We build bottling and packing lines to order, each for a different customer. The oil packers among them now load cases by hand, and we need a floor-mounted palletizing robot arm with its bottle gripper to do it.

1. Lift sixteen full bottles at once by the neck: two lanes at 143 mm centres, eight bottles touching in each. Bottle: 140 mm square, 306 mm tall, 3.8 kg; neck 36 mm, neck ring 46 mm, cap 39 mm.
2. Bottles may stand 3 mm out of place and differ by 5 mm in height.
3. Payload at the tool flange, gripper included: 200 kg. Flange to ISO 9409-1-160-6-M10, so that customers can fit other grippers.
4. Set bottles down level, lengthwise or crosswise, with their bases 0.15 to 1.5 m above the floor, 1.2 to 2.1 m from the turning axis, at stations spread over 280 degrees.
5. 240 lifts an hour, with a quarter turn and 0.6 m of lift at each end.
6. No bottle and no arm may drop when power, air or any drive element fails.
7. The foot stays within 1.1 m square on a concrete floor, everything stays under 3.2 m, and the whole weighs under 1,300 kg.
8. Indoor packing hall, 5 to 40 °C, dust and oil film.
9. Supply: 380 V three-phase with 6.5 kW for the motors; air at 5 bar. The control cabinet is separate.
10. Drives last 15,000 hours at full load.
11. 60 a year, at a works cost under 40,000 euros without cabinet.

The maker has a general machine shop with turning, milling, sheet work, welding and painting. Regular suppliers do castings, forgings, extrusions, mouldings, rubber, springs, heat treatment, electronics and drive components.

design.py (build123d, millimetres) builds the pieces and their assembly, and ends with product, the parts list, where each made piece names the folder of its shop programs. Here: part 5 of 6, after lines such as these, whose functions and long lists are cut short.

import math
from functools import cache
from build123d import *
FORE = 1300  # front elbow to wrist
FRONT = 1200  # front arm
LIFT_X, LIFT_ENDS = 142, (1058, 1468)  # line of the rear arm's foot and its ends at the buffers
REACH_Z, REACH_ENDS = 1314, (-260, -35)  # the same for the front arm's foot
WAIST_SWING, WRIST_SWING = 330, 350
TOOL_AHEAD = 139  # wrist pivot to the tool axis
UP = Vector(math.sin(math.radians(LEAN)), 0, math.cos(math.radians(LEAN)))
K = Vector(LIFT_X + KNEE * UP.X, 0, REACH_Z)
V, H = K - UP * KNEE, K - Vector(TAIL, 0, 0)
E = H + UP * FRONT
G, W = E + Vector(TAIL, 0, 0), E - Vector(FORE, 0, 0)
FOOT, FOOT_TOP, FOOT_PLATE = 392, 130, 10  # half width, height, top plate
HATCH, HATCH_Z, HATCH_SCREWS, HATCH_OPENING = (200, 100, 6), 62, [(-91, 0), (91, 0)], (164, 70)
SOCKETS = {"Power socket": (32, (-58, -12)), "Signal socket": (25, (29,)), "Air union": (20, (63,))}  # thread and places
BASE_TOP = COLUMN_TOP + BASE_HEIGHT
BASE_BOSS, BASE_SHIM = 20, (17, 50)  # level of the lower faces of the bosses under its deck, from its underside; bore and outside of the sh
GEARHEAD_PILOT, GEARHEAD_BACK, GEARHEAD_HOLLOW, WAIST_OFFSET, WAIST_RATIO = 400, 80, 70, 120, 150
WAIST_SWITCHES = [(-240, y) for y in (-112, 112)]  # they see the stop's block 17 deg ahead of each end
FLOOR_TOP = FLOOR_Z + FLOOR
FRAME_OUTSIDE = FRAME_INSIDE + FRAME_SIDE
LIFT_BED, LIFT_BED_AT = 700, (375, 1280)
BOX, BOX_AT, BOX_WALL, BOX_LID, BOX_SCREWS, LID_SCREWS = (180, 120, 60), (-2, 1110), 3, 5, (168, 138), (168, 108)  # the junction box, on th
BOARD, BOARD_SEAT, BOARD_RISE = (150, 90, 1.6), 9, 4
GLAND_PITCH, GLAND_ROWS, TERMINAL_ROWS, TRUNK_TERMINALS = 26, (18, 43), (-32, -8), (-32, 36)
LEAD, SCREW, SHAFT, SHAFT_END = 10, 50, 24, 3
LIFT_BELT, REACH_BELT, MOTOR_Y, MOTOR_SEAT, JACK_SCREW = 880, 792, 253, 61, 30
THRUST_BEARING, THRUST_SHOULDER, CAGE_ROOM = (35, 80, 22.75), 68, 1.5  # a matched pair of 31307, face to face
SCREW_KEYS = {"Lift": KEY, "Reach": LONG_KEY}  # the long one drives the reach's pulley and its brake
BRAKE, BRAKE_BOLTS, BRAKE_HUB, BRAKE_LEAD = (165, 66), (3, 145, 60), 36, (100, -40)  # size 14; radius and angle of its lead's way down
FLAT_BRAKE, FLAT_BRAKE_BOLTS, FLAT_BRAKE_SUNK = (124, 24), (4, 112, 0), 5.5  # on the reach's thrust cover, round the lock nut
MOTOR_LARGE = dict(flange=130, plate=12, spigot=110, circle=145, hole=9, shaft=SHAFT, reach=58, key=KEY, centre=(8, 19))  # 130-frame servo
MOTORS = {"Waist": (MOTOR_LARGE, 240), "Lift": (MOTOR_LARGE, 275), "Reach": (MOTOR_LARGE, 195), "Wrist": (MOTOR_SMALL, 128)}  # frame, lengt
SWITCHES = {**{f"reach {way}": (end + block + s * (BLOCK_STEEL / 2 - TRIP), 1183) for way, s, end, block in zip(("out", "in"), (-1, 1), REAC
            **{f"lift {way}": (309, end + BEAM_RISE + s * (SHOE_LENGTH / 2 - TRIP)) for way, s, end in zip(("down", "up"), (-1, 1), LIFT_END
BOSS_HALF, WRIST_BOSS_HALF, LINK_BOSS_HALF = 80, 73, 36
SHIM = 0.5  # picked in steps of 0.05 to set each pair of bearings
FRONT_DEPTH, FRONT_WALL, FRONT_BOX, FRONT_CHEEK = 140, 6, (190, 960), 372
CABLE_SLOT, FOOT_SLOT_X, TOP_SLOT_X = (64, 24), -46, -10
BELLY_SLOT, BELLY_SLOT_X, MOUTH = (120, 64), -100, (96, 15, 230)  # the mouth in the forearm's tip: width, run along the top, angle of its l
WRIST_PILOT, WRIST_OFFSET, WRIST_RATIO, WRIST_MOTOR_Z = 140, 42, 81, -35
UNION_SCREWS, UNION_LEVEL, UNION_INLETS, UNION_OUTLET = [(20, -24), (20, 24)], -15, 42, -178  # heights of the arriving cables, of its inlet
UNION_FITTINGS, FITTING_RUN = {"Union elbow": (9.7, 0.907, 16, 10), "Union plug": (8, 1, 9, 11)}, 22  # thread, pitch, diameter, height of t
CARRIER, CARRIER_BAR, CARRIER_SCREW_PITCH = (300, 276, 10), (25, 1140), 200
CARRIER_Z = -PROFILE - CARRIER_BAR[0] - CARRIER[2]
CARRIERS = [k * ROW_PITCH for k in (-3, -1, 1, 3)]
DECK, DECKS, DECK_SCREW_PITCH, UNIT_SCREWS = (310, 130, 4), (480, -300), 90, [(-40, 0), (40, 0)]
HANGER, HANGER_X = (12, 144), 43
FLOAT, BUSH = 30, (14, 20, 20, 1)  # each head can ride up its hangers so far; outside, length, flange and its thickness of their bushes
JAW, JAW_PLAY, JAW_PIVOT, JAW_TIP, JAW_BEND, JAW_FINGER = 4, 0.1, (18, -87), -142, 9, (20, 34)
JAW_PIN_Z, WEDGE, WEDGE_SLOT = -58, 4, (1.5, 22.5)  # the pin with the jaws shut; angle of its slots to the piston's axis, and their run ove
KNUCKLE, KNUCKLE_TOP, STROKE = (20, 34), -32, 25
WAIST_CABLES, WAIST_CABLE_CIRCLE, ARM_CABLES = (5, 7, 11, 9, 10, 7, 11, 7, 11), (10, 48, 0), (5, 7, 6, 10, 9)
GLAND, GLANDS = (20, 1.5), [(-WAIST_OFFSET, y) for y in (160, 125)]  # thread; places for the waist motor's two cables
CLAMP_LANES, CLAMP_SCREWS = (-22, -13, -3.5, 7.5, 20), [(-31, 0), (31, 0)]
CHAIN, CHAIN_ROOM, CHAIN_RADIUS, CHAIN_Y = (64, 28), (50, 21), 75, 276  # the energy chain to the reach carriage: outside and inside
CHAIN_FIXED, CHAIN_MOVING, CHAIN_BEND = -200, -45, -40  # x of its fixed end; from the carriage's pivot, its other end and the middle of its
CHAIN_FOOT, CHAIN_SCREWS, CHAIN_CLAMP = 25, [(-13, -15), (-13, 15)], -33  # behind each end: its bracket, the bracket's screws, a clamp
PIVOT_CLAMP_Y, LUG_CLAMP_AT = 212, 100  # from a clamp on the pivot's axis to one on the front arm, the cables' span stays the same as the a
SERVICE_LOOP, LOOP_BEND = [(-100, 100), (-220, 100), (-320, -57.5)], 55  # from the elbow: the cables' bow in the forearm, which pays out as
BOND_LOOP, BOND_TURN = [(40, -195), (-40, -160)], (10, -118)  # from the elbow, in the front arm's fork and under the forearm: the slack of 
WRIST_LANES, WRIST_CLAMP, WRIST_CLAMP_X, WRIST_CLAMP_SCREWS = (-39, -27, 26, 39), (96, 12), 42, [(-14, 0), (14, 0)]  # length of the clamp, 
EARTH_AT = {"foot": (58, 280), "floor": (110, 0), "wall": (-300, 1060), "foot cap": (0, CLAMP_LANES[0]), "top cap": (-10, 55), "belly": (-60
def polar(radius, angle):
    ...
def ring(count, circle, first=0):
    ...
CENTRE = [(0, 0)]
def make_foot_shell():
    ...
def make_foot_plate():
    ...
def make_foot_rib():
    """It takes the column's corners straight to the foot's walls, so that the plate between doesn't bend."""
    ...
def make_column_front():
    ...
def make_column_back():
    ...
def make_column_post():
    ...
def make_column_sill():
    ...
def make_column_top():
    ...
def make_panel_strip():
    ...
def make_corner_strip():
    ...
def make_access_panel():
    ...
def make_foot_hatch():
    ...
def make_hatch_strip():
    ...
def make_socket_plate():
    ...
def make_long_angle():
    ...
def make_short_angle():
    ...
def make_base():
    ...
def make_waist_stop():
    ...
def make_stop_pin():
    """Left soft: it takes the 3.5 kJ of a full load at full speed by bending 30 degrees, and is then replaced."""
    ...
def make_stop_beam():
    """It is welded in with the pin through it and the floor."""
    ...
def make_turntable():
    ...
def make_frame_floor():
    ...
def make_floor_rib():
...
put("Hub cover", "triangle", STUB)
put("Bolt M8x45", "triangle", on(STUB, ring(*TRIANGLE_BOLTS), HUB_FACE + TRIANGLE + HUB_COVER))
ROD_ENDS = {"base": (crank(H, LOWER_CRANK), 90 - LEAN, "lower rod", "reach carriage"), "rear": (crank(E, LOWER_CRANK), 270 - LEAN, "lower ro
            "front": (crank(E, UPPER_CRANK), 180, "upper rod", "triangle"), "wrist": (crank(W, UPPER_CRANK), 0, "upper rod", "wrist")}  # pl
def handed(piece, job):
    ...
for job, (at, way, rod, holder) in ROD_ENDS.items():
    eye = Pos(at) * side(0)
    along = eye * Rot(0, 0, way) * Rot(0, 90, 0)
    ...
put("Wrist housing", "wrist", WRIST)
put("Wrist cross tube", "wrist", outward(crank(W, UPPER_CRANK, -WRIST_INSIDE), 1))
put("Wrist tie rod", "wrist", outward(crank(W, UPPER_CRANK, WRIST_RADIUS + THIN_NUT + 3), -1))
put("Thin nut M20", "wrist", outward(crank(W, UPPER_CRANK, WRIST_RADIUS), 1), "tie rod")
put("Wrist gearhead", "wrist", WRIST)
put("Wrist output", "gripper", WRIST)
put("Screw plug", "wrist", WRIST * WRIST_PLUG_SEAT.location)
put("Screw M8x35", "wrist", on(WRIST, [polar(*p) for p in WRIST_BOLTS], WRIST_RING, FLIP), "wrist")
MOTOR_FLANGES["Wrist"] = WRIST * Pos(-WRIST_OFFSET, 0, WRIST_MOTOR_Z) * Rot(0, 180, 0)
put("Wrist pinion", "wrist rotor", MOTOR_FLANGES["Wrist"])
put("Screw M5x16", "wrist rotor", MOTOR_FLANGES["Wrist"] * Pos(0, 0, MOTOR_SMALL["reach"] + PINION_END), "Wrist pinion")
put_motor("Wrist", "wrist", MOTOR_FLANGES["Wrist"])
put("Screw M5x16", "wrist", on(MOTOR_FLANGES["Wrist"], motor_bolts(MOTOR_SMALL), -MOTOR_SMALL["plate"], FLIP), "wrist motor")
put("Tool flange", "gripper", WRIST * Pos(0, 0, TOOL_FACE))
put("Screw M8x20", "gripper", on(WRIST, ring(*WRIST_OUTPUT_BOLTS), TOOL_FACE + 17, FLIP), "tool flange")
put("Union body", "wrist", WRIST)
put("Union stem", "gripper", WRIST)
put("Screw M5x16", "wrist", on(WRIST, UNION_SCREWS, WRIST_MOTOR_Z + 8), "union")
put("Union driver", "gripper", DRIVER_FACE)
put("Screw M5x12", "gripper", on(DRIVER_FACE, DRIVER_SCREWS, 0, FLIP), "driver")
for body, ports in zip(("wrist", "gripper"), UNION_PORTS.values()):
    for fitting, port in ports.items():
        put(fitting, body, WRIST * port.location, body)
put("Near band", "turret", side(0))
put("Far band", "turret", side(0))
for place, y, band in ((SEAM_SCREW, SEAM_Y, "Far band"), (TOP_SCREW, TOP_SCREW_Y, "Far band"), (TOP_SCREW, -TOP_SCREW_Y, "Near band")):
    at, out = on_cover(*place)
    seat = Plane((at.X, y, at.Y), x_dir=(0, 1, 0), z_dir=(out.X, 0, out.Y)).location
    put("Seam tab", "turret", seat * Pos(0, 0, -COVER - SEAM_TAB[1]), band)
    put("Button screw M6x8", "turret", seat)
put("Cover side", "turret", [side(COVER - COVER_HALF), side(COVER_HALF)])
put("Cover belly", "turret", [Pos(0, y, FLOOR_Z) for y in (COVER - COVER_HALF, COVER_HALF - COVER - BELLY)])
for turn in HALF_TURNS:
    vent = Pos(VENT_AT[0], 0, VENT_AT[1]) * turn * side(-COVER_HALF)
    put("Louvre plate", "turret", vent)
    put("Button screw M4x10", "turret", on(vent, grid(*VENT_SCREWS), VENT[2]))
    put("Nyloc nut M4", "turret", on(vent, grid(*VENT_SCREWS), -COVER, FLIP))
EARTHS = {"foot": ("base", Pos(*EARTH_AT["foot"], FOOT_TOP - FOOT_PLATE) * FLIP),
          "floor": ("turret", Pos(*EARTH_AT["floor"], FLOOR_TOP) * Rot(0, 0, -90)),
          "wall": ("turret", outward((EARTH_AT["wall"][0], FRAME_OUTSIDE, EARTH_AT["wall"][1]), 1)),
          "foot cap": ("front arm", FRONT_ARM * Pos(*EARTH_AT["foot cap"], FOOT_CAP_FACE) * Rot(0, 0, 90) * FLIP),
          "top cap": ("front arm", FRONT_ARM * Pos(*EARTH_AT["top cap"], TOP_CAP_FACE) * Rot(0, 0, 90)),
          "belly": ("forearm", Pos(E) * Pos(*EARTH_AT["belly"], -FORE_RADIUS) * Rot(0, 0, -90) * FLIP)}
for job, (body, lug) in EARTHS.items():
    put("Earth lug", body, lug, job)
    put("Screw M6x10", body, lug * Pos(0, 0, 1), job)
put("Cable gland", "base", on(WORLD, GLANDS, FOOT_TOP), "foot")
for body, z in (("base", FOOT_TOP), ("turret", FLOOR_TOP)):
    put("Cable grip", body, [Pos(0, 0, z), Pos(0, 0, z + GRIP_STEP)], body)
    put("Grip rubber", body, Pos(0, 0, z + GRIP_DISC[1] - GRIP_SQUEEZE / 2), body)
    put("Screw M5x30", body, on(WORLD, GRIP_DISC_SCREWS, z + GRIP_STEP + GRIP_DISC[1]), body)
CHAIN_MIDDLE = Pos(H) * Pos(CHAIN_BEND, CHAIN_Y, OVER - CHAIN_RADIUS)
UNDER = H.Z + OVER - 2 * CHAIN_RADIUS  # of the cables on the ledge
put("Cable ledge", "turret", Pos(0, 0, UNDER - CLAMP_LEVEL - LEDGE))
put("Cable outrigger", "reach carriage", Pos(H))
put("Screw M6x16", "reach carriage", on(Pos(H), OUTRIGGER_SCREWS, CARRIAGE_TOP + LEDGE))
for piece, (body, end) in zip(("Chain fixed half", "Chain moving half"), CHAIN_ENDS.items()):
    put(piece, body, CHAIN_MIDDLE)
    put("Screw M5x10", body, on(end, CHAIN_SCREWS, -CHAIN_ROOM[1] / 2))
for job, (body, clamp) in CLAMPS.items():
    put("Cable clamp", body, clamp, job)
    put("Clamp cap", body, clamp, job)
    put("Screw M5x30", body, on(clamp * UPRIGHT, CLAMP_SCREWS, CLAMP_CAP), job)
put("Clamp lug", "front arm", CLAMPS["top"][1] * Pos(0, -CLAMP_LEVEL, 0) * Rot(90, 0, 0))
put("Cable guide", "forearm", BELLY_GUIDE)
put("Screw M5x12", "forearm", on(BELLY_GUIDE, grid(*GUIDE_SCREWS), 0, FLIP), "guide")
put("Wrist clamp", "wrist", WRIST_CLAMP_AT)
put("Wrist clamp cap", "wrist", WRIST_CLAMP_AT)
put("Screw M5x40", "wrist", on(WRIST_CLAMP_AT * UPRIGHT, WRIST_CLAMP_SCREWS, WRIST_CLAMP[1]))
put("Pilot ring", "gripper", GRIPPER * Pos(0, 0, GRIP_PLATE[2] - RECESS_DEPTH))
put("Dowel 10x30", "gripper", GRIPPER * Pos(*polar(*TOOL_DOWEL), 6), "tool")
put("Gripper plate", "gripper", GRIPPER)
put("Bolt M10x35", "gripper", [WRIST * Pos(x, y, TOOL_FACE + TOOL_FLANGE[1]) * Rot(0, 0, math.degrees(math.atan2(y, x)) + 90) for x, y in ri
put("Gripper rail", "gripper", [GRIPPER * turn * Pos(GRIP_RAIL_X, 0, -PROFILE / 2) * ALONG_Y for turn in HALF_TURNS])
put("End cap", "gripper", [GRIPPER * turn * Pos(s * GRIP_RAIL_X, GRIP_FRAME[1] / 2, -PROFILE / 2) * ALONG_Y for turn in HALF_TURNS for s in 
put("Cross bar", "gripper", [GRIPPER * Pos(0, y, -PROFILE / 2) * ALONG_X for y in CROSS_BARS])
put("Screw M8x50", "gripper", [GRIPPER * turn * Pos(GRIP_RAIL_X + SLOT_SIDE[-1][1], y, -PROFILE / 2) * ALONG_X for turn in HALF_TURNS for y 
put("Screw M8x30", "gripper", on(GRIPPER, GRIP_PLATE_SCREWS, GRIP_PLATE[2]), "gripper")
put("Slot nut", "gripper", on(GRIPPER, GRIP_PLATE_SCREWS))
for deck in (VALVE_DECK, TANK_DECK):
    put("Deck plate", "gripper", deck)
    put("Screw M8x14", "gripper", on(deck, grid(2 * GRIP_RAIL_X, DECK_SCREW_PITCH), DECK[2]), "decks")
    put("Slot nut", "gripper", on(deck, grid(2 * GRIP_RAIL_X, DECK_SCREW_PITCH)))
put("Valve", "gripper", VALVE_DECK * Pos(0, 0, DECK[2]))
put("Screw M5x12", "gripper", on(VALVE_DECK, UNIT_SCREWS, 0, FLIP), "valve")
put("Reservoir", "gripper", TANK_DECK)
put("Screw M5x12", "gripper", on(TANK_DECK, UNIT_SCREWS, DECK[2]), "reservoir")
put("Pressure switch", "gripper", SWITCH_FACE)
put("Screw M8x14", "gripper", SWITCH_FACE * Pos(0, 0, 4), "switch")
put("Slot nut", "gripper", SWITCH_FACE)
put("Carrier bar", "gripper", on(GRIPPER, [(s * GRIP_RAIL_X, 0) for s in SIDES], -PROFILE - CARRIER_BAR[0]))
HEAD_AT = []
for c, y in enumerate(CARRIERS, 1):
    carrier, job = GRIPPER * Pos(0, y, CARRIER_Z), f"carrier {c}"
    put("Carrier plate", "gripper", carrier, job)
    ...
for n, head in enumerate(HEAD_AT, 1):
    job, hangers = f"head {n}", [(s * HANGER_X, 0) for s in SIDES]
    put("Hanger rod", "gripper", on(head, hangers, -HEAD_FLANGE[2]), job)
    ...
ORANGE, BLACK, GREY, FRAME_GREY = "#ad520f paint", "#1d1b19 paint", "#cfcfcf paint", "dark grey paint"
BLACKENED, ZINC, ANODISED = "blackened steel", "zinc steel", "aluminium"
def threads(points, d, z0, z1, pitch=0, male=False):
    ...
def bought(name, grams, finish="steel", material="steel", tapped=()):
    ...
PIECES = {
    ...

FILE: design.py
    "Distributor": bought("push-in air distributor, four 6 mm outlets, M10 x 1 stem", 55, ANODISED, "aluminium", threads(CENTRE, 10, 0, 26, 1, True)),
    **{f"Air {kind}": bought(f"push-in swivel {kind} for 8 mm tube, female M10 x 1", 25, "nickel", "brass", threads(CENTRE, 10, 0, 17, 1)) for kind in ("tee", "elbow")},
    "Jaw pin": bought("grooved pin ISO 8742 6 x 50, hardened", 11, "nickel"),
    "Valve": bought("solenoid valve 3/2, normally closed, G1/4, 24 V 3 W, on its sub-base", 380, "grey paint", "aluminium", threads(UNIT_SCREWS, 5, 0, 11)),
    "Reservoir": bought("air reservoir 0.2 litre, 10 bar, with check valve", 420, "stainless steel", "stainless steel", threads(UNIT_SCREWS, 5, 0, -11)),
    "Pressure switch": bought("pressure switch 24 V, 1 to 10 bar, on its bracket", 140, "#5d6f8a plastic", "PA6"),
    "Bottle": {**bought("square PET bottle with 4 litres of oil", 3800, "#c9c7c4 plastic", "PET"), "prop": True},
}
for name, finish in (("Countersunk screw M5x20", ORANGE), ("Bolt M10x35", ORANGE), ("Button screw M6x8", ORANGE), ("Button screw M6x10", ZINC), ("Button screw M6x12", ZINC)):
    PIECES[name]["finish"] = finish
PIECES["Hanger rod"]["threads"] = threads(CENTRE, 8, -2.5, -HANGER_STUD, male=True)

BODIES = {}
for piece, copies in COPIES.items():
    for name, (_, body, _) in zip(named(piece), copies):
        BODIES.setdefault(body, []).append(name)


# ---------------------------------------------------------------- how it holds together and moves

def one(piece, job=None):
    return named(piece, job)[0]


def joined(how, firsts, seconds):
    """Pairs off two lists of copies; a single copy goes with each of the others."""
    firsts, seconds = (named(side) if isinstance(side, str) else side for side in (firsts, seconds))
    count = max(len(firsts), len(seconds))
    return [[firsts[k * len(firsts) // count], seconds[k * len(seconds) // count], how] for k in range(count)]


def welds(*pairs):
    return [join for firsts, seconds in pairs for join in joined("weld", firsts, seconds)]


NEAR_SIDE, FAR_SIDE = ([name] for name in named("Frame side"))
AXES = ("Lift", "Reach")
SCREW_PULLEYS = {"Lift": one("Dished pulley"), "Reach": one("Screw pulley")}
HEAD_JOBS = [f"head {n}" for n in range(1, len(HEAD_AT) + 1)]

CUP_SEATS = {"H": named("Front lug") + named("Notched lug"), "W": named("Wrist boss"), "link": named("Link boss"), **{job: named("Pivot boss", job) for job in "VKEG"}}

# Threads that turn or shake (jaws, knuckles, hangers, pulleys, caps, rods) are set with threadlocker, which is not listed as a join
JOINS = [
    *welds((["Foot shell-1"], ["Foot shell-2"]), ("Foot shell", "Foot plate"), ("Foot rib", "Foot plate"), (named("Foot shell")[::-1], named("Foot rib")[3:] + named("Foot rib")[:3]), ("Column post", "Foot plate"), ("Column post", "Column top"), ("Column post", "Column sill"),
           ("Column front", "Column back"), ("Panel strip", "Column front"), *((named("Corner strip", half), f"Column {half}") for half in ("front", "back")), ("Hatch strip", "Foot hatch"),
           *((shell, plate) for shell in ("Column front", "Column back") for plate in ("Foot plate", "Column top", "Column sill"))),
    *welds(*(("Frame side", piece) for piece in ("Frame floor", "Floor rib", "Bulkhead", "Cross plate", "Frame tie", "Head tie", "Stop beam", "Stop lug")), (NEAR_SIDE, named("Cover lug", "side -1")), (FAR_SIDE, named("Cover lug", "side 1")),
           (FAR_SIDE, "Cable ledge"), ("Stop beam", "Frame floor"), ("Floor rib", "Frame floor"), ("Cross plate", "Frame floor"), (FAR_SIDE + NEAR_SIDE, "Motor shelf"), (FAR_SIDE + NEAR_SIDE, "Shelf gusset"), ("Motor shelf", "Shelf gusset")),
    *welds(("Lift beam", "Lift rib"), ("Lift beam", "Lift shoe"), ("Lift rib", CUP_SEATS["V"]), ("Link web", "Link boss"), ("Link web", CUP_SEATS["K"]), ("Levelling base", "Levelling foot")),
    *welds(*(("Front box", piece) for piece in ("Front foot cap", "Front top cap", "Front cheek")), ("Front foot cap", CUP_SEATS["H"]), ("Front top cap", "Clamp lug")),
    *welds(*(("Rear box", piece) for piece in ("Rear foot cap", "Rear top cap", "Rear foot cheek", "Rear head cheek"))),
    *welds(*(("Forearm side", piece) for piece in ("Forearm wrap", "Forearm belly", "Wrist boss", CUP_SEATS["E"], CUP_SEATS["G"])), ("Forearm wrap", "Forearm belly")),
    *welds(*((named("Lower rod") + named("Upper rod"), plug) for plug in ("Rod plug", "Left rod plug"))),
    *welds(("Cover side", named("Near band") + named("Far band")), ("Cover side", "Cover belly"), *((band, named("Seam tab", band)) for band in ("Near band", "Far band"))),
    *(join for job, seats in CUP_SEATS.items() for piece in ("Taper cup", "Shaft seal") for join in joined("press", named(piece, job), seats)),
    *(join for axis in AXES for piece in ("Thrust inner ring", "Tail inner ring") for join in joined("press", named(piece, axis), f"{axis} screw")),
    *joined("press", "Lug seal", CUP_SEATS["H"]),
    *(join for axis in AXES for join in joined("press", named("Thrust seal", axis), named("Thrust cover", axis) + named("Thrust housing", axis))),
    *joined("press", "Hanger bush", "Head block"), *joined("press", named("End cap")[1::2] + named("End cap")[::2], named("Gripper rail") + named("Gripper rail")[::-1]),
    *joined("press", named("Dowel 8x40", "top bracket"), "Head tie"), *joined("press", named("Dowel 8x40", "tail block"), "Cross plate"),
    *joined("press", named("Dowel 12x40", "turntable"), "Turntable"), *joined("press", "Dowel 16x50", "Base"),
    *(join for axis in AXES for join in joined("press", named("Dowel 12x40", f"{axis} beds"), f"{axis} bed")),
    *joined("press", named("Dowel 12x40", "levelling base") + named("Dowel 12x40", "nut bracket") + named("Dowel 10x30", "pivot blocks"), "Reach plate"),
    *joined("press", named("Dowel 10x30", "tool"), "Gripper plate"), *joined("press", "Jaw pin", "Knuckle"), *joined("glue", "Stop pad", "Waist stop"),
]
# Pairs that are screwed together first, then drilled and reamed for their dowels in one pass, and match-marked
TOLERANCES = {"together": [["Reach plate", "Nut bracket"], ["Reach plate", "Pivot block"], ["Base", "Waist stop"]]}


def xyz(vector):
    return [round(value, 4) for value in Vector(vector)]


def point(frame, *at):
    return (frame * Pos(*at)).position


def way_of(frame, *way):
    return point(frame, *way) - frame.position


def joint(name, kind, fixed, moving, at, axis, ends=None):
    return {"name": name, "type": kind, "on": fixed, "moves": moving, "at": xyz(at), "axis": xyz(axis), **({"range": [round(end, 2) for end in ends]} if ends else {})}


def spindle(body, fixed, frame):
    return joint(body, "hinge", fixed, body, frame.position, way_of(frame, 0, 0, 1))


X, Y, Z = Vector(1, 0, 0), Vector(0, 1, 0), Vector(0, 0, 1)
# The slides run from buffer to buffer. The controller uses 400 and 217 mm of that, and less of the lift when bottles would meet the floor.
# It also bars the corners of the envelope where this long gripper, turned along the arm, would meet the forearm or the nose.
TRAVEL = {"Lift": [end - V.Z for end in LIFT_ENDS], "Reach": [end - H.X for end in REACH_ENDS]}
JOINTS = [
    joint("waist", "hinge", "base", "turret", (0, 0, BASE_TOP), Z, (-WAIST_SWING / 2, WAIST_SWING / 2)),
    joint("lift", "slide", "turret", "lift carriage", V, Z, TRAVEL["Lift"]) | {"after": {"reach": 0}},
    joint("reach", "slide", "turret", "reach carriage", H, X, TRAVEL["Reach"]) | {"after": {"lift": 0}},
    joint("rear foot", "hinge", "lift carriage", "rear arm", V, Y),
    joint("front foot", "hinge", "reach carriage", "front arm", H, Y),
    joint("link foot", "hinge", "reach carriage", "link", H, Y),
    joint("elbow", "hinge", "front arm", "forearm", E, Y),
    joint("triangle", "hinge", "front arm", "triangle", STUB.position, Y),
    joint("lower rod", "hinge", "reach carriage", "lower rod", ROD_ENDS["base"][0], Y),
    joint("upper rod", "hinge", "triangle", "upper rod", ROD_ENDS["front"][0], Y),
    joint("wrist pivot", "hinge", "forearm", "wrist", W, Y),
    joint("wrist", "hinge", "wrist", "gripper", point(WRIST, 0, 0, WRIST_RING), Z, (-WRIST_SWING / 2, WRIST_SWING / 2)),
    spindle("lift screw", "turret", LIFT_AXIS), spindle("reach screw", "turret", REACH_AXIS),
    *(spindle(f"{axis.lower()} rotor", fixed, MOTOR_FLANGES[axis]) for axis, fixed in (("Waist", "base"), ("Lift", "turret"), ("Reach", "turret"), ("Wrist", "wrist"))),
]
LOOPS = [{"between": bodies, "at": xyz(at), "axis": xyz(Y)} for bodies, at in (
    (["link", "rear arm"], K), (["forearm", "rear arm"], G), (["lower rod", "triangle"], ROD_ENDS["rear"][0]), (["upper rod", "wrist"], ROD_ENDS["wrist"][0]))]
STOPS = [{"joint": axis.lower(), "at": round(at, 2), "between": [piece, one(pad, end)]}
         for axis, piece, pad in zip(AXES, ("Lift beam-1", "Nut bracket-1"), ("Lift buffer", "Slide buffer")) for at, end in zip(TRAVEL[axis], ("head", "tail"))]
COUPLES = [{"follows": f"{axis.lower()} rotor", "drive": axis.lower(), "ratio": ratio, "between": [f"{axis} pinion-1", f"{axis} output-1"], "unit": True} for axis, ratio in (("Waist", WAIST_RATIO), ("Wrist", WRIST_RATIO))]
for axis in AXES:
    name = axis.lower()
    COUPLES += [{"follows": f"{name} screw", "drive": name, "ratio": -360 / LEAD, "between": [f"{axis} screw-1", f"{axis} nut-1"], "unit": True},
                {"follows": f"{name} rotor", "drive": f"{name} screw", "between": [one("Motor pulley", axis), SCREW_PULLEYS[axis]], "belt": f"{axis} belt-1"}]

# Rated: motor torque x ratio, at 0.8 through a gearhead and 0.88 through belt and screw. It holds up to the motor's rated speed, half of the waist's and the lift's top speed
# and two thirds of the reach's; above that the motor's power limits it. The controller slows each move to suit load and reach: top speeds are for light loads.
DRIVES = [{"joint": axis.lower(), "by": [f"{axis} motor-1", f"{axis} rotor-1"], "rated": rated, "peak": peak, "speed": speed, "brake": True}
          for axis, rated, peak, speed in (("Waist", 1520, 4570, 120), ("Lift", 23000, 45000, 225), ("Reach", 8600, 21000, 225), ("Wrist", 103, 310, 220))]
GRIPS, SPRINGS = [f"grip {n}" for n in range(1, len(HEAD_AT) + 1)], []
for n, (head, job, grip) in enumerate(zip(HEAD_AT, HEAD_JOBS, GRIPS), 1):
    cylinder, carrier = [one("Cylinder barrel", job), one("Cylinder rod", job)], named("Carrier plate")[(n - 1) // len(HEADS)]
    JOINTS.append(joint(f"float {n}", "slide", "gripper", job, head.position, Z, (0, FLOAT)))
    STOPS += [{"joint": f"float {n}", "at": 0, "between": [one("Head block", job), one("Washer M8", job)]}, {"joint": f"float {n}", "at": FLOAT, "between": [cylinder[0], carrier]}]
    SPRINGS += [{"copy": spring, "from": [job, xyz(point(head, s * HANGER_X, 0, BUSH[3]))], "to": ["gripper", xyz(point(head, s * HANGER_X, 0, HANGER[1]))]} for s, spring in zip(SIDES, named("Head spring", job))]
    JOINTS.append(joint(grip, "slide", job, f"piston {n}", head.position, -Z, (0, STROKE)))
    STOPS += [{"joint": grip, "at": at, "between": cylinder} for at in (0, STROKE)]
    DRIVES.append({"joint": grip, "by": cylinder, "rated": 180, "peak": 180, "speed": 100})  # air at 5 bar opens the jaws with so much to spare; the spring draws the wedge home with 40 N
    for letter, turn in zip("ab", HALF_TURNS):
        jaw, flank = f"jaw {n}{letter}", head * turn * Pos(0, JAW_FACE - JAW / 2, 0)
        JOINTS.append(joint(jaw, "hinge", job, jaw, point(flank, JAW_PIVOT[0], 0, JAW_PIVOT[1]), Y))
        LOOPS.append({"between": [jaw, f"piston {n}"], "type": "slot", "at": xyz(point(flank, 0, 0, JAW_PIN_Z)), "axis": xyz(Y), "along": xyz(way_of(flank, WEDGE_WAY[0], 0, WEDGE_WAY[1]))})


# ---------------------------------------------------------------- cables and air lines

def cable(d, finish, *corners):
    """A cable through corners (body, point), each rounded to a little over three diameters, or to a radius of its own. Between two bodies it is cut long enough for the joint's whole range."""
    spots = [Vector(corner[1]) for corner in corners]
    ways = [(b - a).normalized() for a, b in zip(spots, spots[1:])]
    through = [(corners[0][0], spots[0], ways[0])]
    for (body, _, *radius), at, before, after in zip(corners[1:], spots[1:], ways, ways[1:]):
        back = max([3.3 * d, *radius]) * math.tan(math.radians(before.get_angle(after)) / 2)
        through += [(body, at - before * back, before), (body, at + after * back, after)] if back > 1 else [(body, at, after)]
    through.append((corners[-1][0], spots[-1], ways[-1]))
    return {"d": d, "finish": finish, "through": [[body, xyz(at), xyz(way)] for body, at, way in through]}


def via(body, frame, *spots):
    return [(body, point(frame, *at)) for at in spots]


POWER, SIGNAL, AIR = "#e0701a rubber", "#2c7a3f rubber", "#2f74b5 plastic"
LEAD_WIRE, EARTH_WIRE = "black rubber", "#a6c82d plastic"
LOW, HIGH = 970, 988  # the two levels over the frame's floor
RISER_X, WINDOW_X = -275, -130  # where the cables climb to the energy chain, and where the leads cross the frame
LEAD_LEVELS = {"waist near": 1014, "waist far": 1009, "reach out": 1004, "reach in": 999, "lift down": 985, "lift up": 995,
               "trunk": LOW, "gripper": 956, "reach brake": 948, "reach belt": 941, "lift belt": 930, "lift brake": 945}


def from_socket(name, k, dx, dz):
    return point(HATCHES[1], SOCKETS[name][1][k] + dx, dz, HATCH[2] - 12)


def plug(axis, encoder):
    """The mouth of a servo's connector; the small one's look to the sides."""
    frame, length = MOTORS[axis]
    d, out, height = plug_size(frame)
    aside = 0 if frame is MOTOR_LARGE else -d if encoder else d
    return point(MOTOR_FLANGES[axis], frame["flange"] / 2 + out, aside, -length - height / 2 if encoder else 1.5 * d - length)


def to_waist_motor(socket, encoder):
    mouth, gland = plug("Waist", encoder), GLANDS[encoder]
    return via("base", WORLD, socket, socket - Y * 60, (*gland, socket.Z), (*gland, mouth.Z), mouth)


def through_waist(socket, k, z, *spots):
    """From a socket up the gearhead's hollow, free to twist between the two grips, and on at a height over the floor."""
    x, y = ring(*WAIST_CABLE_CIRCLE)[k]
    return via("base", WORLD, socket, socket - Y * 60, (x, 200, 46 + 0.8 * y), (x, y, 46 + 0.8 * y), (x, y, FOOT_TOP + 30)) + via("turret", WORLD, (x, y, z), *((u, v, z) for u, v in spots))


def to_box(name, *spots):
    """From the last spot out to the row of its gland, along under the junction box, and up through the gland to its terminal."""
    (x, out), (_, y), z = BOX_GLANDS[name], TERMINALS[name], LEAD_LEVELS[name]
    gland, terminal = point(BOX_FACE, x, -BOX[1] / 2, out), point(BOARD_FACE, *TERMINALS[name], BOARD[2] + 6)
    inside = [point(BOARD_FACE, x, y - 25, out - BOARD_SEAT)] if out == GLAND_ROWS[1] else [gland + Z * 15]
    return via("turret", WORLD, *spots, (spots[-1][0], gland.Y, z), (gland.X, gland.Y, z), *inside, terminal)


def across(name, y):
    """The spot from which a lead leaves through the near side's cable way."""
    return WINDOW_X, y, LEAD_LEVELS[name]


def to_lug(job, straight):
    body, lug = EARTHS[job]
    return via(body, lug, (0, -22 - straight, 3.2), (0, -22, 3.2))


def riser(k, x, z, *spots):
    """Out through the far side's cable way, and up to the ledge."""
    y = CHAIN_Y + CLAMP_LANES[k]
    return via("turret", WORLD, *spots, (x, y, z), (RISER_X, y, z), (RISER_X, y, UNDER))


def through_chain(k):
    """Lane k runs through the energy chain, turns back to the pivot's axis, and goes from there to the clamp in the arm's lug and up."""
    lane, y, back = CLAMP_LANES[k], CHAIN_Y + CLAMP_LANES[k], CHAIN_MOVING + CHAIN_CLAMP - 40
    bend = [(*corner, CHAIN_RADIUS - 0.5) for corner in via("turret", CHAIN_MIDDLE, (CHAIN_RADIUS, lane, -CHAIN_RADIUS), (CHAIN_RADIUS, lane, CHAIN_RADIUS))]
    return (bend + via("reach carriage", Pos(H), (back, y, OVER), (back, y, lane), (0, y, lane), (0, PIVOT_CLAMP_Y - 28, lane))
            + via("front arm", FRONT_ARM, (FOOT_SLOT_X, BOSS_HALF + 24, LUG_CLAMP_AT + lane), (FOOT_SLOT_X, lane, LUG_CLAMP_AT + lane)))


def up_the_arm(k):
    """On through the front arm, its top clamp and the belly's guide, over the service loop, and round under the wrist's boss to the clamp on the gearhead."""
    y, tip, level = CLAMP_LANES[k], WRIST_LANES[k - 1], SERVICE_LOOP[-1][1]
    (x0, z0), (x1, z1) = polar(58.5, 262), polar(59, 242)
    loop = [(*corner, LOOP_BEND) for corner in via("forearm", Pos(E), *((x, y, z) for x, z in SERVICE_LOOP))]
    return (through_chain(k) + via("front arm", FRONT_ARM, (FOOT_SLOT_X, y, 300), (TOP_SLOT_X, y, 850), (TOP_SLOT_X, y, FRONT_BOX[1] + 50))
            + via("forearm", Pos(E), (BELLY_SLOT_X + 10, 0.9 * y, -105)) + loop + via("forearm", Pos(E), (200 - FORE, tip, level), (x0 - FORE, tip, z0))
            + via("wrist", WRIST, (x1 + TOOL_AHEAD, tip, z1), (62, tip, UNION_LEVEL), (0, tip, UNION_LEVEL)))


def union_mouth(fitting, k):
    """Of the fitting on the union's body (0) or stem (1)."""
    return ("wrist", "gripper")[k], point(places(fitting)[k], 0, -FITTING_RUN, UNION_FITTINGS[fitting][3])


def to_wrist_motor(encoder):
    mouth, y = plug("Wrist", encoder) - WRIST.position, -50 if encoder else 50
    return via("wrist", WRIST, (-8, 0.9 * y, UNION_LEVEL + 50), (-25, y, mouth.Z), (mouth.X, y, mouth.Z), mouth)


EARTH_POLES = [from_socket("Power socket", k, 9, 0) for k in (0, 1)]
LIFT_PLUGS, REACH_PLUGS = ([plug(axis, encoder) for encoder in (False, True)] for axis in AXES)
LIFT_SENSOR, REACH_SENSOR = places("Tooth sensor")
CABLES = [
    cable(5, EARTH_WIRE, *via("base", WORLD, EARTH_POLES[0], EARTH_POLES[0] - Y * 36), *to_lug("foot", 48)),
    cable(5, EARTH_WIRE, *through_waist(EARTH_POLES[1], 0, 952, (64, 0)), *to_lug("floor", 18)),
    cable(5, EARTH_WIRE, *reversed(to_lug("wall", UNDER - EARTH_AT["wall"][1] - 22)), *via("turret", WORLD, (EARTH_AT["wall"][0], CHAIN_Y + CLAMP_LANES[0], UNDER)),
          *through_chain(0), *to_lug("foot cap", -FOOT_SLOT_X - 22)),
    cable(5, EARTH_WIRE, *reversed(to_lug("top cap", 28)), *via("front arm", FRONT_ARM, *((x, EARTH_AT["top cap"][1], FRONT + z) for x, z in BOND_LOOP)),
          *via("forearm", Pos(E), (BOND_TURN[0], EARTH_AT["belly"][1], BOND_TURN[1])), *to_lug("belly", 45)),
    cable(11, POWER, *to_waist_motor(from_socket("Power socket", 0, 0, 6), False)),
    cable(7, SIGNAL, *to_waist_motor(from_socket("Signal socket", 0, 7, 4), True)),
    cable(11, POWER, *through_waist(from_socket("Power socket", 0, 0, -6), 2, LOW, (-60, 62), (-116, 62), (-116, MOTOR_Y), (22, MOTOR_Y)), *via("turret", WORLD, (22, MOTOR_Y, LIFT_PLUGS[0].Z), LIFT_PLUGS[0])),
    cable(7, SIGNAL, *through_waist(from_socket("Signal socket", 0, -7, 4), 1, HIGH, (-70, 10), (-135, 10), (-135, 280), (30, 280)),
          *via("turret", WORLD, (30, 280, LIFT_PLUGS[0].Z), (30, MOTOR_Y, LIFT_PLUGS[1].Z), LIFT_PLUGS[1])),
    cable(11, POWER, *through_waist(from_socket("Power socket", 1, 0, -6), 6, LOW, (-70, -30), (REACH_PLUGS[0].X, -30), (REACH_PLUGS[0].X, -MOTOR_Y)), ("turret", REACH_PLUGS[0])),
    cable(7, SIGNAL, *through_waist(from_socket("Signal socket", 0, -4, -6), 7, HIGH, (-70, -45), (REACH_PLUGS[1].X, -45), (REACH_PLUGS[1].X, -MOTOR_Y)), ("turret", REACH_PLUGS[1])),
    cable(11, LEAD_WIRE, *through_waist(from_socket("Signal socket", 0, 0, 4), 8, LOW, (-10, -100)), *to_box("trunk", (WINDOW_X - 14, -100, LOW))),
    cable(9, POWER, *through_waist(from_socket("Power socket", 1, 0, 6), 3, LOW), *riser(4, -150, LOW, (-70, 36, LOW), (-150, 36, LOW)), *up_the_arm(4), *to_wrist_motor(False)),
    cable(10, AIR, *through_waist(from_socket("Air union", 0, 0, 0), 4, LOW), *riser(3, -162, LOW, (-70, 16, LOW), (-162, 16, LOW)), *up_the_arm(3), union_mouth("Union elbow", 0)),
    cable(7, SIGNAL, *through_waist(from_socket("Signal socket", 0, 4, -6), 5, LOW), *riser(1, -186, LOW, (-186, 0, LOW)), *up_the_arm(1), *to_wrist_motor(True)),
    cable(6, LEAD_WIRE, *reversed(to_box("gripper", across("gripper", 0))), *riser(2, WINDOW_X, LEAD_LEVELS["gripper"]), *up_the_arm(2), union_mouth("Union plug", 0)),
    cable(10, AIR, union_mouth("Union elbow", 1), *via("gripper", GRIPPER, (62, 0, -32), (62, -110, -58), (62, -205, -58), (62, -245, -26), (62, DECKS[1] + 32, -26))),
    cable(6, LEAD_WIRE, union_mouth("Union plug", 1), *via("gripper", GRIPPER, (0, 19.5, -52), (-31, 80, -52), (-31, 280, -52), (-31, 280, 30), (-31, DECKS[0] - 12, 30))),
    cable(5, LEAD_WIRE, *to_box("lift brake", *(point(BRAKE_SEAT, *polar(radius, BRAKE_LEAD[1]), z) for radius, z in ((BRAKE[0] / 2, 22), (BRAKE_LEAD[0], 22), (BRAKE_LEAD[0], -150))),
                                (445, -64, 1418), (445, -227, 1418), (345, -227, 1330))),
    cable(4, LEAD_WIRE, *to_box("lift belt", *(point(LIFT_SENSOR, down, 0, along) for down, along in ((0, 35), (0, 52), (-28, 52))), (180, 40, 960), (180, -60, LEAD_LEVELS["lift belt"]))),
    cable(5, LEAD_WIRE, *to_box("reach brake", *(point(FLAT_BRAKE_SEAT, *polar(radius, 120), 8) for radius in (FLAT_BRAKE[0] / 2, 135)), (-330, -140, 985), (-270, -140, 985), (-225, -140, LEAD_LEVELS["reach brake"]), across("reach brake", -140))),
    cable(4, LEAD_WIRE, *to_box("reach belt", *(point(REACH_SENSOR, back, 0, along) for back, along in ((0, 35), (0, 52), (36, 52))), (-380, -150, 1000), (-330, -150, 978), (-270, -150, 978), (-225, -150, LEAD_LEVELS["reach belt"]), across("reach belt", -150))),
    *(cable(4, LEAD_WIRE, *to_box(name, (x, y, FLOOR_TOP + 22), (x, y, LEAD_LEVELS[name]), across(name, y))) for name, (x, y) in zip(("waist near", "waist far"), WAIST_SWITCHES)),
]
for name, (x, z) in SWITCHES.items():
    if "reach" in name:
        CABLES.append(cable(4, LEAD_WIRE, *to_box(name, (x, FRAME_OUTSIDE + 35, z), (x, 234, z), (x, 234, LEAD_LEVELS[name]), across(name, 234))))
    else:
        down = x - (30 if "down" in name else 40)
        CABLES.append(cable(4, LEAD_WIRE, *to_box(name, (x, -FRAME_OUTSIDE - 35, z), (x, -240, z), (down, -240, z), (down, -240, LEAD_LEVELS[name]), (x - 110, -240, LEAD_LEVELS[name]))))
VALVE_PORT_Y, TEE_Z = DECKS[0] + 42, CARRIER_Z + CARRIER[2] + FITTING_LEVEL
CABLES += [cable(4, LEAD_WIRE, *via("gripper", GRIPPER, (-48, DECKS[0] + 10, 30), (-168, DECKS[0] + 10, 30), (-168, DECKS[0] + 10, -34.5))),
           cable(4, AIR, *via("gripper", GRIPPER, (-50, DECKS[0] + 20, 12), (-168, DECKS[0] + 20, 12), (-168, DECKS[0] + 20, -34.5))),
           cable(8, AIR, *via("gripper", GRIPPER, (-62, DECKS[1] + 32, -26), (-62, -245, -26), (-62, -205, TEE_Z), (-62, 470, TEE_Z), (-18, VALVE_PORT_Y, TEE_Z), (-18, VALVE_PORT_Y, -8))),
           cable(8, AIR, *via("gripper", GRIPPER, (18, VALVE_PORT_Y, -8), (18, VALVE_PORT_Y, TEE_Z), (0, 475, TEE_Z), (0, CARRIERS[-1] + 18, TEE_Z))),
           *(cable(8, AIR, *via("gripper", GRIPPER, (0, b - 18, TEE_Z), (0, a + 18, TEE_Z))) for a, b in zip(CARRIERS, CARRIERS[1:]))]
for k, (head, job) in enumerate(zip(HEAD_AT, HEAD_JOBS)):  # each tube hangs free, and bows as its head rides up
    x, y = HEADS[k % len(HEADS)]
    outlet = point(places("Distributor")[k // len(HEADS)], math.copysign(21, x), math.copysign(9, y), -13)
    CABLES.append({"d": 6, "finish": AIR, "through": [["gripper", xyz(outlet), xyz(X * math.copysign(1, x))], [job, xyz(point(head, 0, -26, CYLINDER_PORT)), xyz(way_of(head, 0, 1, 0))]]})


# ---------------------------------------------------------------- order of assembly

def step(copies, way=None, travel=100, **more):
    copies = named(copies) if isinstance(copies, str) else copies
    return [{"put": copies, **({"from": xyz(way), "travel": travel} if way is not None else {}), **more}]


def axial(piece, job=None, travel=100, way=(0, 0, 1), only=slice(None)):
    """Each copy comes along its own axis; those that come the same way go in together."""
    ways = {}
    for name in named(piece, job)[only]:
        ways.setdefault(tuple(xyz(way_of(places(piece)[named(piece).index(name)], *way))), []).append(name)
    return [entry for way, names in ways.items() for entry in step(names, way, travel)]


def group(name, steps, way=None, travel=100, path=None):
    return [{"group": name, "steps": [entry for part in steps for entry in part]},
            {"put": [f"@{name}"], **({"path": [xyz(move) for move in path]} if path else {"from": xyz(way), "travel": travel})}]


def rings(bearing, job=None, k=0):
    return [named(f"{bearing} {ring} ring", job)[k] for ring in ("outer", "inner")]


def motor_steps(axis):
    key = "Key {}x{}x{}".format(*MOTORS[axis][0]["key"])
    return [step([f"{axis} {part}-1" for part in ("motor", "rotor", "encoder")]), axial(key, f"{axis} motor", 30)]


def geared_motor(axis, way, screw):
    return group(f"{axis} motor", [*motor_steps(axis), step(f"{axis} pinion", -way), axial(screw, f"{axis} pinion")], way, 200)


def cap_steps(job):
    return [*step(named("Pulley cap", job), -Z, 20), *axial("Countersunk screw M8x25", job, 30)] if named("Pulley cap", job) else []


def jack_steps(axis, way):
    return group(f"{axis} jack", [step(named("Bolt M8x30", axis)), axial("Nut M8", axis, 30, (0, 0, -1))], way, 60)


def belt_motor(axis, way):
    """With the motor slid in, the belt goes round its pulley first, and then slides on the screw's; the jack screw tensions it."""
    return [*group(f"{axis} motor", [*motor_steps(axis), step(named("Motor pulley", axis), -way), axial("Set screw M6x8", f"{axis} motor", 40), cap_steps(f"{axis} motor")], way, 120),
            *axial("Screw M8x35", f"{axis} motor", 700), *axial("Nyloc nut M8", axis, 20), *step(f"{axis} belt", in_place="wound")]  # endless, and bent on its way in


def rail_steps(axis):
    """Each rail is screwed to its bed on the bench."""
    beds = [group(f"{axis} bed {s}", [step([bed]), axial(f"{axis} rail", f"side {s}"), axial("Screw M8x30", f"{axis} rail {s}")], Z, 750) for s, bed in zip(SIDES, named(f"{axis} bed"))]
    return [*beds[0], *beds[1], *axial("Screw M12x55", axis, 70), *axial("Dowel 12x40", f"{axis} beds", 50, (0, 0, -1))]


def earth_steps(job):
    return [*axial("Earth lug", job, 30), *axial("Screw M6x10", job, 30)]


def thrust_steps(axis, way):
    outer, inner = named("Thrust seal", axis)
    return [*group(f"{axis} housing", [step(named("Thrust housing", axis)), step([inner], way, 20)], -way), *step(rings("Thrust", axis, 0), -way), *step(rings("Thrust", axis, 1), -way),
            *group(f"{axis} cover", [step(named("Thrust cover", axis)), step([outer], -way, 20), axial("Grease nipple", axis, 20)], -way),
            *axial("Screw M8x65", axis), *axial("Lift buffer" if axis == "Lift" else "Slide buffer", "head", 25)]


def lock_steps(axis, way):
    """The lock nut is tightened and pinned in the open, before brake or pulley hide it."""
    return [*step(named("Thrust spacer", axis), -way), *step(named("Lock nut", axis), -way), *axial("Key {}x{}x{}".format(*SCREW_KEYS[axis]), f"{axis} screw", 20)]


def grip_steps(body, travel):
    lower, upper = named("Cable grip", body)
    return [*step([lower], Z, travel), *step(named("Grip rubber", body), Z, travel), *step([upper], Z, travel), *axial("Screw M5x30", body, travel)]


def clamp_steps(job):
    return [*axial("Cable clamp", job, 40, (0, 1, 0)), *axial("Clamp cap", job, 30, (0, 1, 0)), *axial("Screw M5x30", job, 35)]


def bearing_steps(job):
    return [entry for k, s in enumerate(SIDES) for pieces in (("Taper cup", "Taper cone"), ("Shaft seal",)) for entry in step([named(piece, job)[k] for piece in pieces], Y * s, 60)]


def pin_steps(job):
    return [*step(named("Wrist pin" if job == "W" else "Pivot pin", job), -Y, 300), *axial("Pin shim", job, 40), *axial("Cap shim", job, 20), *axial("Pivot cap", job, 150), *axial("Greasing cap", job, 150),
            *(axial("Elbow stub") if job == "E" else []), *axial("Countersunk screw M5x20", job, 40), *axial("Screw M12x30", job, 60), *axial("Grease nipple", job, 20)]


def rod_steps(rod, jobs):
    steps = step(rod)
    for job in jobs:
        plug, nut, end, ball = (named(handed(piece, job), its) for piece, its in (("Rod plug", job), ("Thin nut M20", f"{job} lock"), ("Rod end", job), ("Rod ball", job)))
        out = way_of(side(0) * Rot(0, 0, ROD_ENDS[job][1]), -1, 0, 0)
        steps += step(plug, out) + step(nut, out) + step(end + ball, out)
        if job in ("rear", "front"):
            steps += step(named("Triangle pin", job), Y) + step(named("Pin spacer", job), -Y)
    return steps


def head_steps(job):
    head = group(job, [step(named("Head block", job)), step(named("Hanger bush", job), Z, 30), step(named("Cylinder barrel", job) + named("Cylinder rod", job), Z), step(named("Knuckle", job), -Z),
                       step(named("Centring cup", job), -Z), axial("Screw M4x12", job), axial("Jaw", job, 60, (0, 1, 0)), axial("Shoulder screw", job, 30), axial("Jaw pin", job, 60)], -Z, 160)
    return step(named("Head spring", job), -Z, 190) + head + axial("Washer M8", job, 20) + axial("Nyloc nut M8", job, 20)


def carrier_steps(k):
    job, heads = f"carrier {k + 1}", HEAD_JOBS[4 * k:4 * k + 4]
    return group(job, [step(named("Carrier plate", job)), step(named("Distributor", job), -Z), step(named("Air tee", job) + named("Air elbow", job), Z),
                       step([rod for head in heads for rod in named("Hanger rod", head)], -Z, 30), axial("Screw M6x20", job), *(head_steps(head) for head in heads)], -Z) + axial("Screw M8x45", job)


def cover_steps(k, band, way):
    its = slice(4 * k, 4 * k + 4)
    return group(band, [step([f"Cover side-{k + 1}"]), step(band, -way), axial("Seam tab", band, way=(0, 0, -1)), step([f"Cover belly-{k + 1}"], -Z), step([f"Louvre plate-{k + 1}"], way), axial("Button screw M4x10", only=its), axial("Nyloc nut M4", only=its)], way, 700)

ORDER = [entry for part in (
    step(["Foot shell-1"]), step(["Foot shell-2"], Y), step("Foot rib", Z, 150), step("Foot plate", Z), step("Column post", Z), step("Column sill", Z, 500), step("Column top", Z), step("Column front", -Y, 400), step("Column back", Y, 400),
    axial("Panel strip"), axial("Corner strip"), earth_steps("foot"), axial("Cable gland", "foot", 700), grip_steps("base", 700), axial("Long angle", way=(0, 1, 0)), axial("Short angle", way=(0, 1, 0)), axial("Bolt M16x35"), axial("Nut M16", travel=40),
    axial("Base shim"),
    group("waist", [step("Base"), step(["Waist gearhead-1", "Waist output-1"], Z), axial("Screw M12x70"), geared_motor("Waist", -Z, "Screw M8x20"), axial("Screw M8x25", "waist motor")], Z, 400),
    axial("Screw M16x55"), axial("Dowel 16x50"), group("waist stop", [step("Waist stop"), axial("Stop pad", travel=20)], Z), axial("Screw M16x45", "waist stop"),
    group("turntable", [step("Turntable"), axial("Dowel 12x40", "turntable")], Z), axial("Screw M12x45", "turntable"),
    group("frame", [step("Frame floor"), step("Cross plate", Z), step("Stop beam", Z), step("Floor rib", Z), step("Frame side", Z), step("Bulkhead", -X), step("Frame tie", X), step("Head tie", X), step("Stop lug", Z),
                    axial("Motor shelf", way=(0, 1, 0)), axial("Shelf gusset", way=(1, 0, 0)), axial("Cover lug", way=(1, 0, 0)), step("Cable ledge", Y), axial("Waist switch", travel=120),
                    rail_steps("Lift"), rail_steps("Reach"), jack_steps("Lift", -Y), jack_steps("Reach", Y)], Z),
    axial("Screw M16x45", "floor"), grip_steps("turret", 40), earth_steps("floor"),
    axial("Stop pin", travel=200), axial("Set screw M8x12", travel=30), step("Lift block", Z, 700), step("Reach block", -X, 550), axial("Deck post"), step("Sensor bracket", Z), axial("Screw M5x12", "Lift sensor"),
    thrust_steps("Reach", X), axial("Slide buffer", "tail", 25),
    group("reach carriage", [step("Reach plate"), axial("Dowel 12x40", "nut bracket"), axial("Dowel 10x30", "pivot blocks"), step("Nut bracket", -Z), axial("Screw M10x30", "nut bracket")], Z, 200),
    axial("Screw M8x25", "reach plate"),
    group("reach screw", [step(["Reach screw-1", "Reach nut-1"]), step(rings("Tail", "Reach"), X), axial("End washer", "Reach"), axial("Screw M10x20", "Reach")], X, 900),
    axial("Screw M10x35", "Reach nut"), axial("Tail block"), axial("Dowel 8x40", "tail block"), axial("Screw M10x30", "tail block"), lock_steps("Reach", X),
    step(["Flat brake body-1", "Flat brake disc-1"], -X), axial("Screw M5x30", "brake", 40), step("Screw pulley", -X), axial("Set screw M6x8", "Reach screw", 60),
    step("Long sensor bracket", -X), axial("Screw M5x12", "Reach sensor"), axial("Tooth sensor", "Reach", 30), belt_motor("Reach", X),
    axial("Lift buffer", "tail", 30),
    group("lift screw", [step("Lift beam"), step("Lift shoe", X), step("Lift rib", -X), step(CUP_SEATS["V"], Y, 200), bearing_steps("V"), step(["Lift screw-1", "Lift nut-1"], Z, 250), axial("Screw M10x35", "Lift nut"),
                         group("lift deck", [step("Lift deck"), thrust_steps("Lift", Z)], -Z, 150), lock_steps("Lift", Z), step(rings("Tail", "Lift"), Z)], path=[Z * 300, -X * 90, Z * 500]),
    axial("Screw M16x130", travel=250), axial("Screw M8x25", "shoes"), axial("Tooth sensor", "Lift", 30),
    step("Top bracket", Z, 150), axial("Screw M10x40"), axial("Dowel 8x40", "top bracket"),
    axial("Key 8x7x28", "brake", 20), step(["Brake body-1", "Brake disc-1"], Z), axial("Screw M8x80"), axial("End washer", "Lift"), axial("Screw M10x20", "Lift"),
    step("Pivot block", Z), axial("Screw M12x45", "pivot blocks"),
    group("front arm", [step("Front box"), step("Front foot cap", -UP), step("Front top cap", UP), step(CUP_SEATS["H"], -UP), step("Clamp lug", UP), axial("Front cheek"),
                        clamp_steps("lug"), clamp_steps("top"), earth_steps("foot cap"), earth_steps("top cap"),
                        axial("Grease nipple", "lugs", 20), axial("Lug seal", way=(0, 0, -1)),
                        group("link", [step("Link web"), step("Link boss", -X), step(CUP_SEATS["K"], X), axial("Grease nipple", "link", 20), bearing_steps("link"), bearing_steps("K")], X, 200),
                        axial("Foot spacer"), axial("Spacer shim"), bearing_steps("H")], path=[-X * 60, Z * 400]),
    pin_steps("H"),
    group("rear arm", [step("Rear box"), step("Rear foot cap", -UP), axial("Rear top cap"), axial("Rear foot cheek"), axial("Rear head cheek")], UP, 800), pin_steps("V"), pin_steps("K"),
    belt_motor("Lift", Z), step("Dished pulley", path=[xyz(-Z * 60), xyz(X * 200)]), cap_steps("Lift screw"), step("Pulley guard", -Z, 20), axial("Screw M5x12", "guard", 20),
    group("forearm", [step(["Forearm side-1"]), step("Forearm wrap", Y), step("Forearm belly", Y), step(["Forearm side-2"], Y), step(CUP_SEATS["E"] + CUP_SEATS["G"] + CUP_SEATS["W"], Y, 200),
                      step("Cable guide", -Z), axial("Screw M5x12", "guide"), earth_steps("belly"), bearing_steps("E"), bearing_steps("G"), bearing_steps("W")], Z, 200),
    pin_steps("E"), pin_steps("G"),
    group("wrist", [step("Wrist housing"), axial("Screw plug", travel=20), step(["Wrist gearhead-1", "Wrist output-1"], -Z), axial("Screw M8x35", "wrist"), geared_motor("Wrist", Z, "Screw M5x16"), axial("Screw M5x16", "wrist motor", 150),
                    step("Tool flange", -Z), axial("Screw M8x20", "tool flange"), step(["Union body-1", "Union stem-1"], Z, 300), axial("Screw M5x16", "union", 150),
                    step("Union driver", -Z, 60), axial("Screw M5x12", "driver"), axial("Union elbow", travel=15), axial("Union plug", travel=15), step("Wrist clamp", Z, 200), step("Wrist clamp cap", Z, 200), axial("Screw M5x40", travel=150),
                    step("Wrist cross tube", Z), step("Wrist tie rod", -Y, 300), axial("Thin nut M20", "tie rod"), step(named("Rod spacer", "wrist"), -Y)], -X, 200),
    pin_steps("W"),
    group("lower rod", [rod_steps("Lower rod", ("base", "rear")), step("Base pin", Y), step(named("Pin spacer", "base"), -Y), group("levelling base", [step("Levelling foot"), step("Levelling base", Z)], -Y), step(named("Thin nut M20", "base"), -Y)], -Y),
    axial("Dowel 12x40", "levelling base", 50), axial("Screw M12x45", "levelling base", 60), group("upper rod", [rod_steps("Upper rod", ("front", "wrist"))], -Y), step(named("Thin nut M20", "wrist"), -Y),
    step("Triangle hub", -Y), step(rings("Hub", k=0), -Y), step(rings("Hub", k=1), -Y), step("Stub washer", -Y), axial("Screw M12x80"), step("Triangle", -Y), step("Hub cover", -Y), axial("Bolt M8x45"),
    step(named("Thin nut M20", "rear") + named("Thin nut M20", "front"), -Y),
    group("gripper", [step(["Gripper rail-1"]), step("Cross bar", -X), step(["Gripper rail-2"], -X), step("Slot nut", Y, 1250), axial("End cap", travel=20), axial("Screw M8x50"),
                      group("valve", [step(["Deck plate-1"]), step("Valve", Z), axial("Screw M5x12", "valve")], Z), group("reservoir", [step(["Deck plate-2"]), step("Reservoir", -Z), axial("Screw M5x12", "reservoir")], Z),
                      axial("Screw M8x14", "decks"), axial("Pressure switch"), axial("Screw M8x14", "switch"), step("Carrier bar", -Z), *(carrier_steps(k) for k in range(len(CARRIERS))),
                      step("Gripper plate", Z), axial("Screw M8x30", "gripper", 50), step("Pilot ring", Z), axial("Dowel 10x30", "tool")], -Z),
    *(step(named("Bolt M10x35")[its], path=[xyz(Z * 36), xyz(way * 250)]) for its, way in ((slice(4), Y), (slice(4, 8), -Y))),
    axial("Proximity switch"), group("box", [step("Junction box"), axial("Cable gland", "box", 40), axial("Lead gland", travel=40)], -Y), axial("Screw M5x12", "box"), axial("Junction board"), axial("Screw M3x6"),
    axial("Box lid"), axial("Screw M4x12", "lid"), earth_steps("wall"),
    step("Cable outrigger", Z, 30), axial("Screw M6x16", travel=30), step(["Chain fixed half-1", "Chain moving half-1"], Y), axial("Screw M5x10", travel=40), *map(clamp_steps, ("ledge", "outrigger", "pivot")),
    cover_steps(0, "Near band", -Y), cover_steps(1, "Far band", Y), axial("Button screw M6x8", travel=30),
    group("sockets", [step("Socket plate"), *(axial(name) for name in SOCKETS)], Y), group("hatch", [step("Foot hatch"), axial("Hatch strip")], -Y), axial("Button screw M6x12"), axial("Access panel"), axial("Button screw M6x10"),
    step("Bottle", -Z, 400),
) for entry in part]


if __name__ == "__main__":
    assembly = Compound(children=[
        *[at * make_foot_shell() for at in places("Foot shell")],  # Foot shell
        places("Foot plate")[0] * make_foot_plate(),  # Foot plate-1
        *[at * make_foot_rib() for at in places("Foot rib")],  # Foot rib
        *[at * make_column_post() for at in places("Column post")],  # Column post
        places("Column sill")[0] * make_column_sill(),  # Column sill-1
        places("Column top")[0] * make_column_top(),  # Column top-1
        places("Column front")[0] * make_column_front(),  # Column front-1
        places("Column back")[0] * make_column_back(),  # Column back-1
        *[at * make_panel_strip() for at in places("Panel strip")],  # Panel strip
        *[at * make_corner_strip() for at in places("Corner strip")],  # Corner strip
        *[at * make_access_panel() for at in places("Access panel")],  # Access panel
        places("Foot hatch")[0] * make_foot_hatch(),  # Foot hatch-1
        places("Hatch strip")[0] * make_hatch_strip(),  # Hatch strip-1
        places("Socket plate")[0] * make_socket_plate(),  # Socket plate-1
        *[at * make_socket("Power socket") for at in places("Power socket")],  # Power socket
        places("Signal socket")[0] * make_socket("Signal socket"),  # Signal socket-1
        places("Air union")[0] * make_socket("Air union"),  # Air union-1
        *[at * make_long_angle() for at in places("Long angle")],  # Long angle
        *[at * make_short_angle() for at in places("Short angle")],  # Short angle
        *[at * make_ring(*BASE_SHIM, SHIM) for at in places("Base shim")],  # Base shim
        places("Base")[0] * make_base(),  # Base-1
        places("Waist gearhead")[0] * make_waist_gearhead(),  # Waist gearhead-1
        places("Waist output")[0] * make_waist_output(),  # Waist output-1
        places("Waist pinion")[0] * make_waist_pinion(),  # Waist pinion-1
        places("Waist motor")[0] * make_servo_stator("Waist"),  # Waist motor-1
        places("Waist encoder")[0] * make_servo_encoder("Waist"),  # Waist encoder-1
        places("Waist rotor")[0] * make_servo_rotor("Waist"),  # Waist rotor-1
        places("Waist stop")[0] * make_waist_stop(),  # Waist stop-1
        *[at * make_stop_pad() for at in places("Stop pad")],  # Stop pad
        places("Turntable")[0] * make_turntable(),  # Turntable-1
        places("Frame floor")[0] * make_frame_floor(),  # Frame floor-1
        places("Floor rib")[0] * make_floor_rib(),  # Floor rib-1
        places("Pulley guard")[0] * make_pulley_guard(),  # Pulley guard-1
        *[at * make_frame_side() for at in places("Frame side")],  # Frame side
        places("Bulkhead")[0] * make_bulkhead(),  # Bulkhead-1
        places("Cross plate")[0] * make_cross_plate(),  # Cross plate-1
        places("Frame tie")[0] * make_frame_tie(),  # Frame tie-1
        places("Head tie")[0] * make_head_tie(),  # Head tie-1
        *[at * make_stop_lug() for at in places("Stop lug")],  # Stop lug
        places("Stop beam")[0] * make_stop_beam(),  # Stop beam-1
        places("Stop pin")[0] * make_stop_pin(),  # Stop pin-1
        *[at * make_proximity_switch(WAIST_SWITCH_REACH, 100) for at in places("Waist switch")],  # Waist switch
        places("Sensor bracket")[0] * make_sensor_bracket(),  # Sensor bracket-1
        places("Long sensor bracket")[0] * make_long_sensor_bracket(),  # Long sensor bracket-1
        *[at * make_proximity_switch(SWITCH_REACH, 50) for at in places("Tooth sensor")],  # Tooth sensor
        *[at * make_cover_lug() for at in places("Cover lug")],  # Cover lug
        *[at * make_proximity_switch(SWITCH_REACH, 50) for at in places("Proximity switch")],  # Proximity switch
        places("Junction box")[0] * make_junction_box(),  # Junction box-1
        places("Box lid")[0] * make_box_lid(),  # Box lid-1
        *[at * make_lead_gland() for at in places("Lead gland")],  # Lead gland
        places("Junction board")[0] * make_junction_board(),  # Junction board-1
        *[at * make_lift_bed() for at in places("Lift bed")],  # Lift bed
        *[at * make_rail(LIFT_BED) for at in places("Lift rail")],  # Lift rail
        *[at * make_runner_block() for at in places("Lift block")],  # Lift block
        places("Lift screw")[0] * make_lift_screw(),  # Lift screw-1
        places("Lift nut")[0] * make_ball_nut("Lift"),  # Lift nut-1
        *[at * make_thrust_housing() for at in places("Thrust housing")],  # Thrust housing
        *[at * make_thrust_cover() for at in places("Thrust cover")],  # Thrust cover
        *[at * make_thrust_seal() for at in places("Thrust seal")],  # Thrust seal
        *[at * make_thrust_spacer() for at in places("Thrust spacer")],  # Thrust spacer
        *[at * make_bearing_ring(*THRUST_BEARING, False) for at in places("Thrust outer ring")],  # Thrust outer ring
        *[at * make_bearing_ring(*THRUST_BEARING, True) for at in places("Thrust inner ring")],  # Thrust inner ring
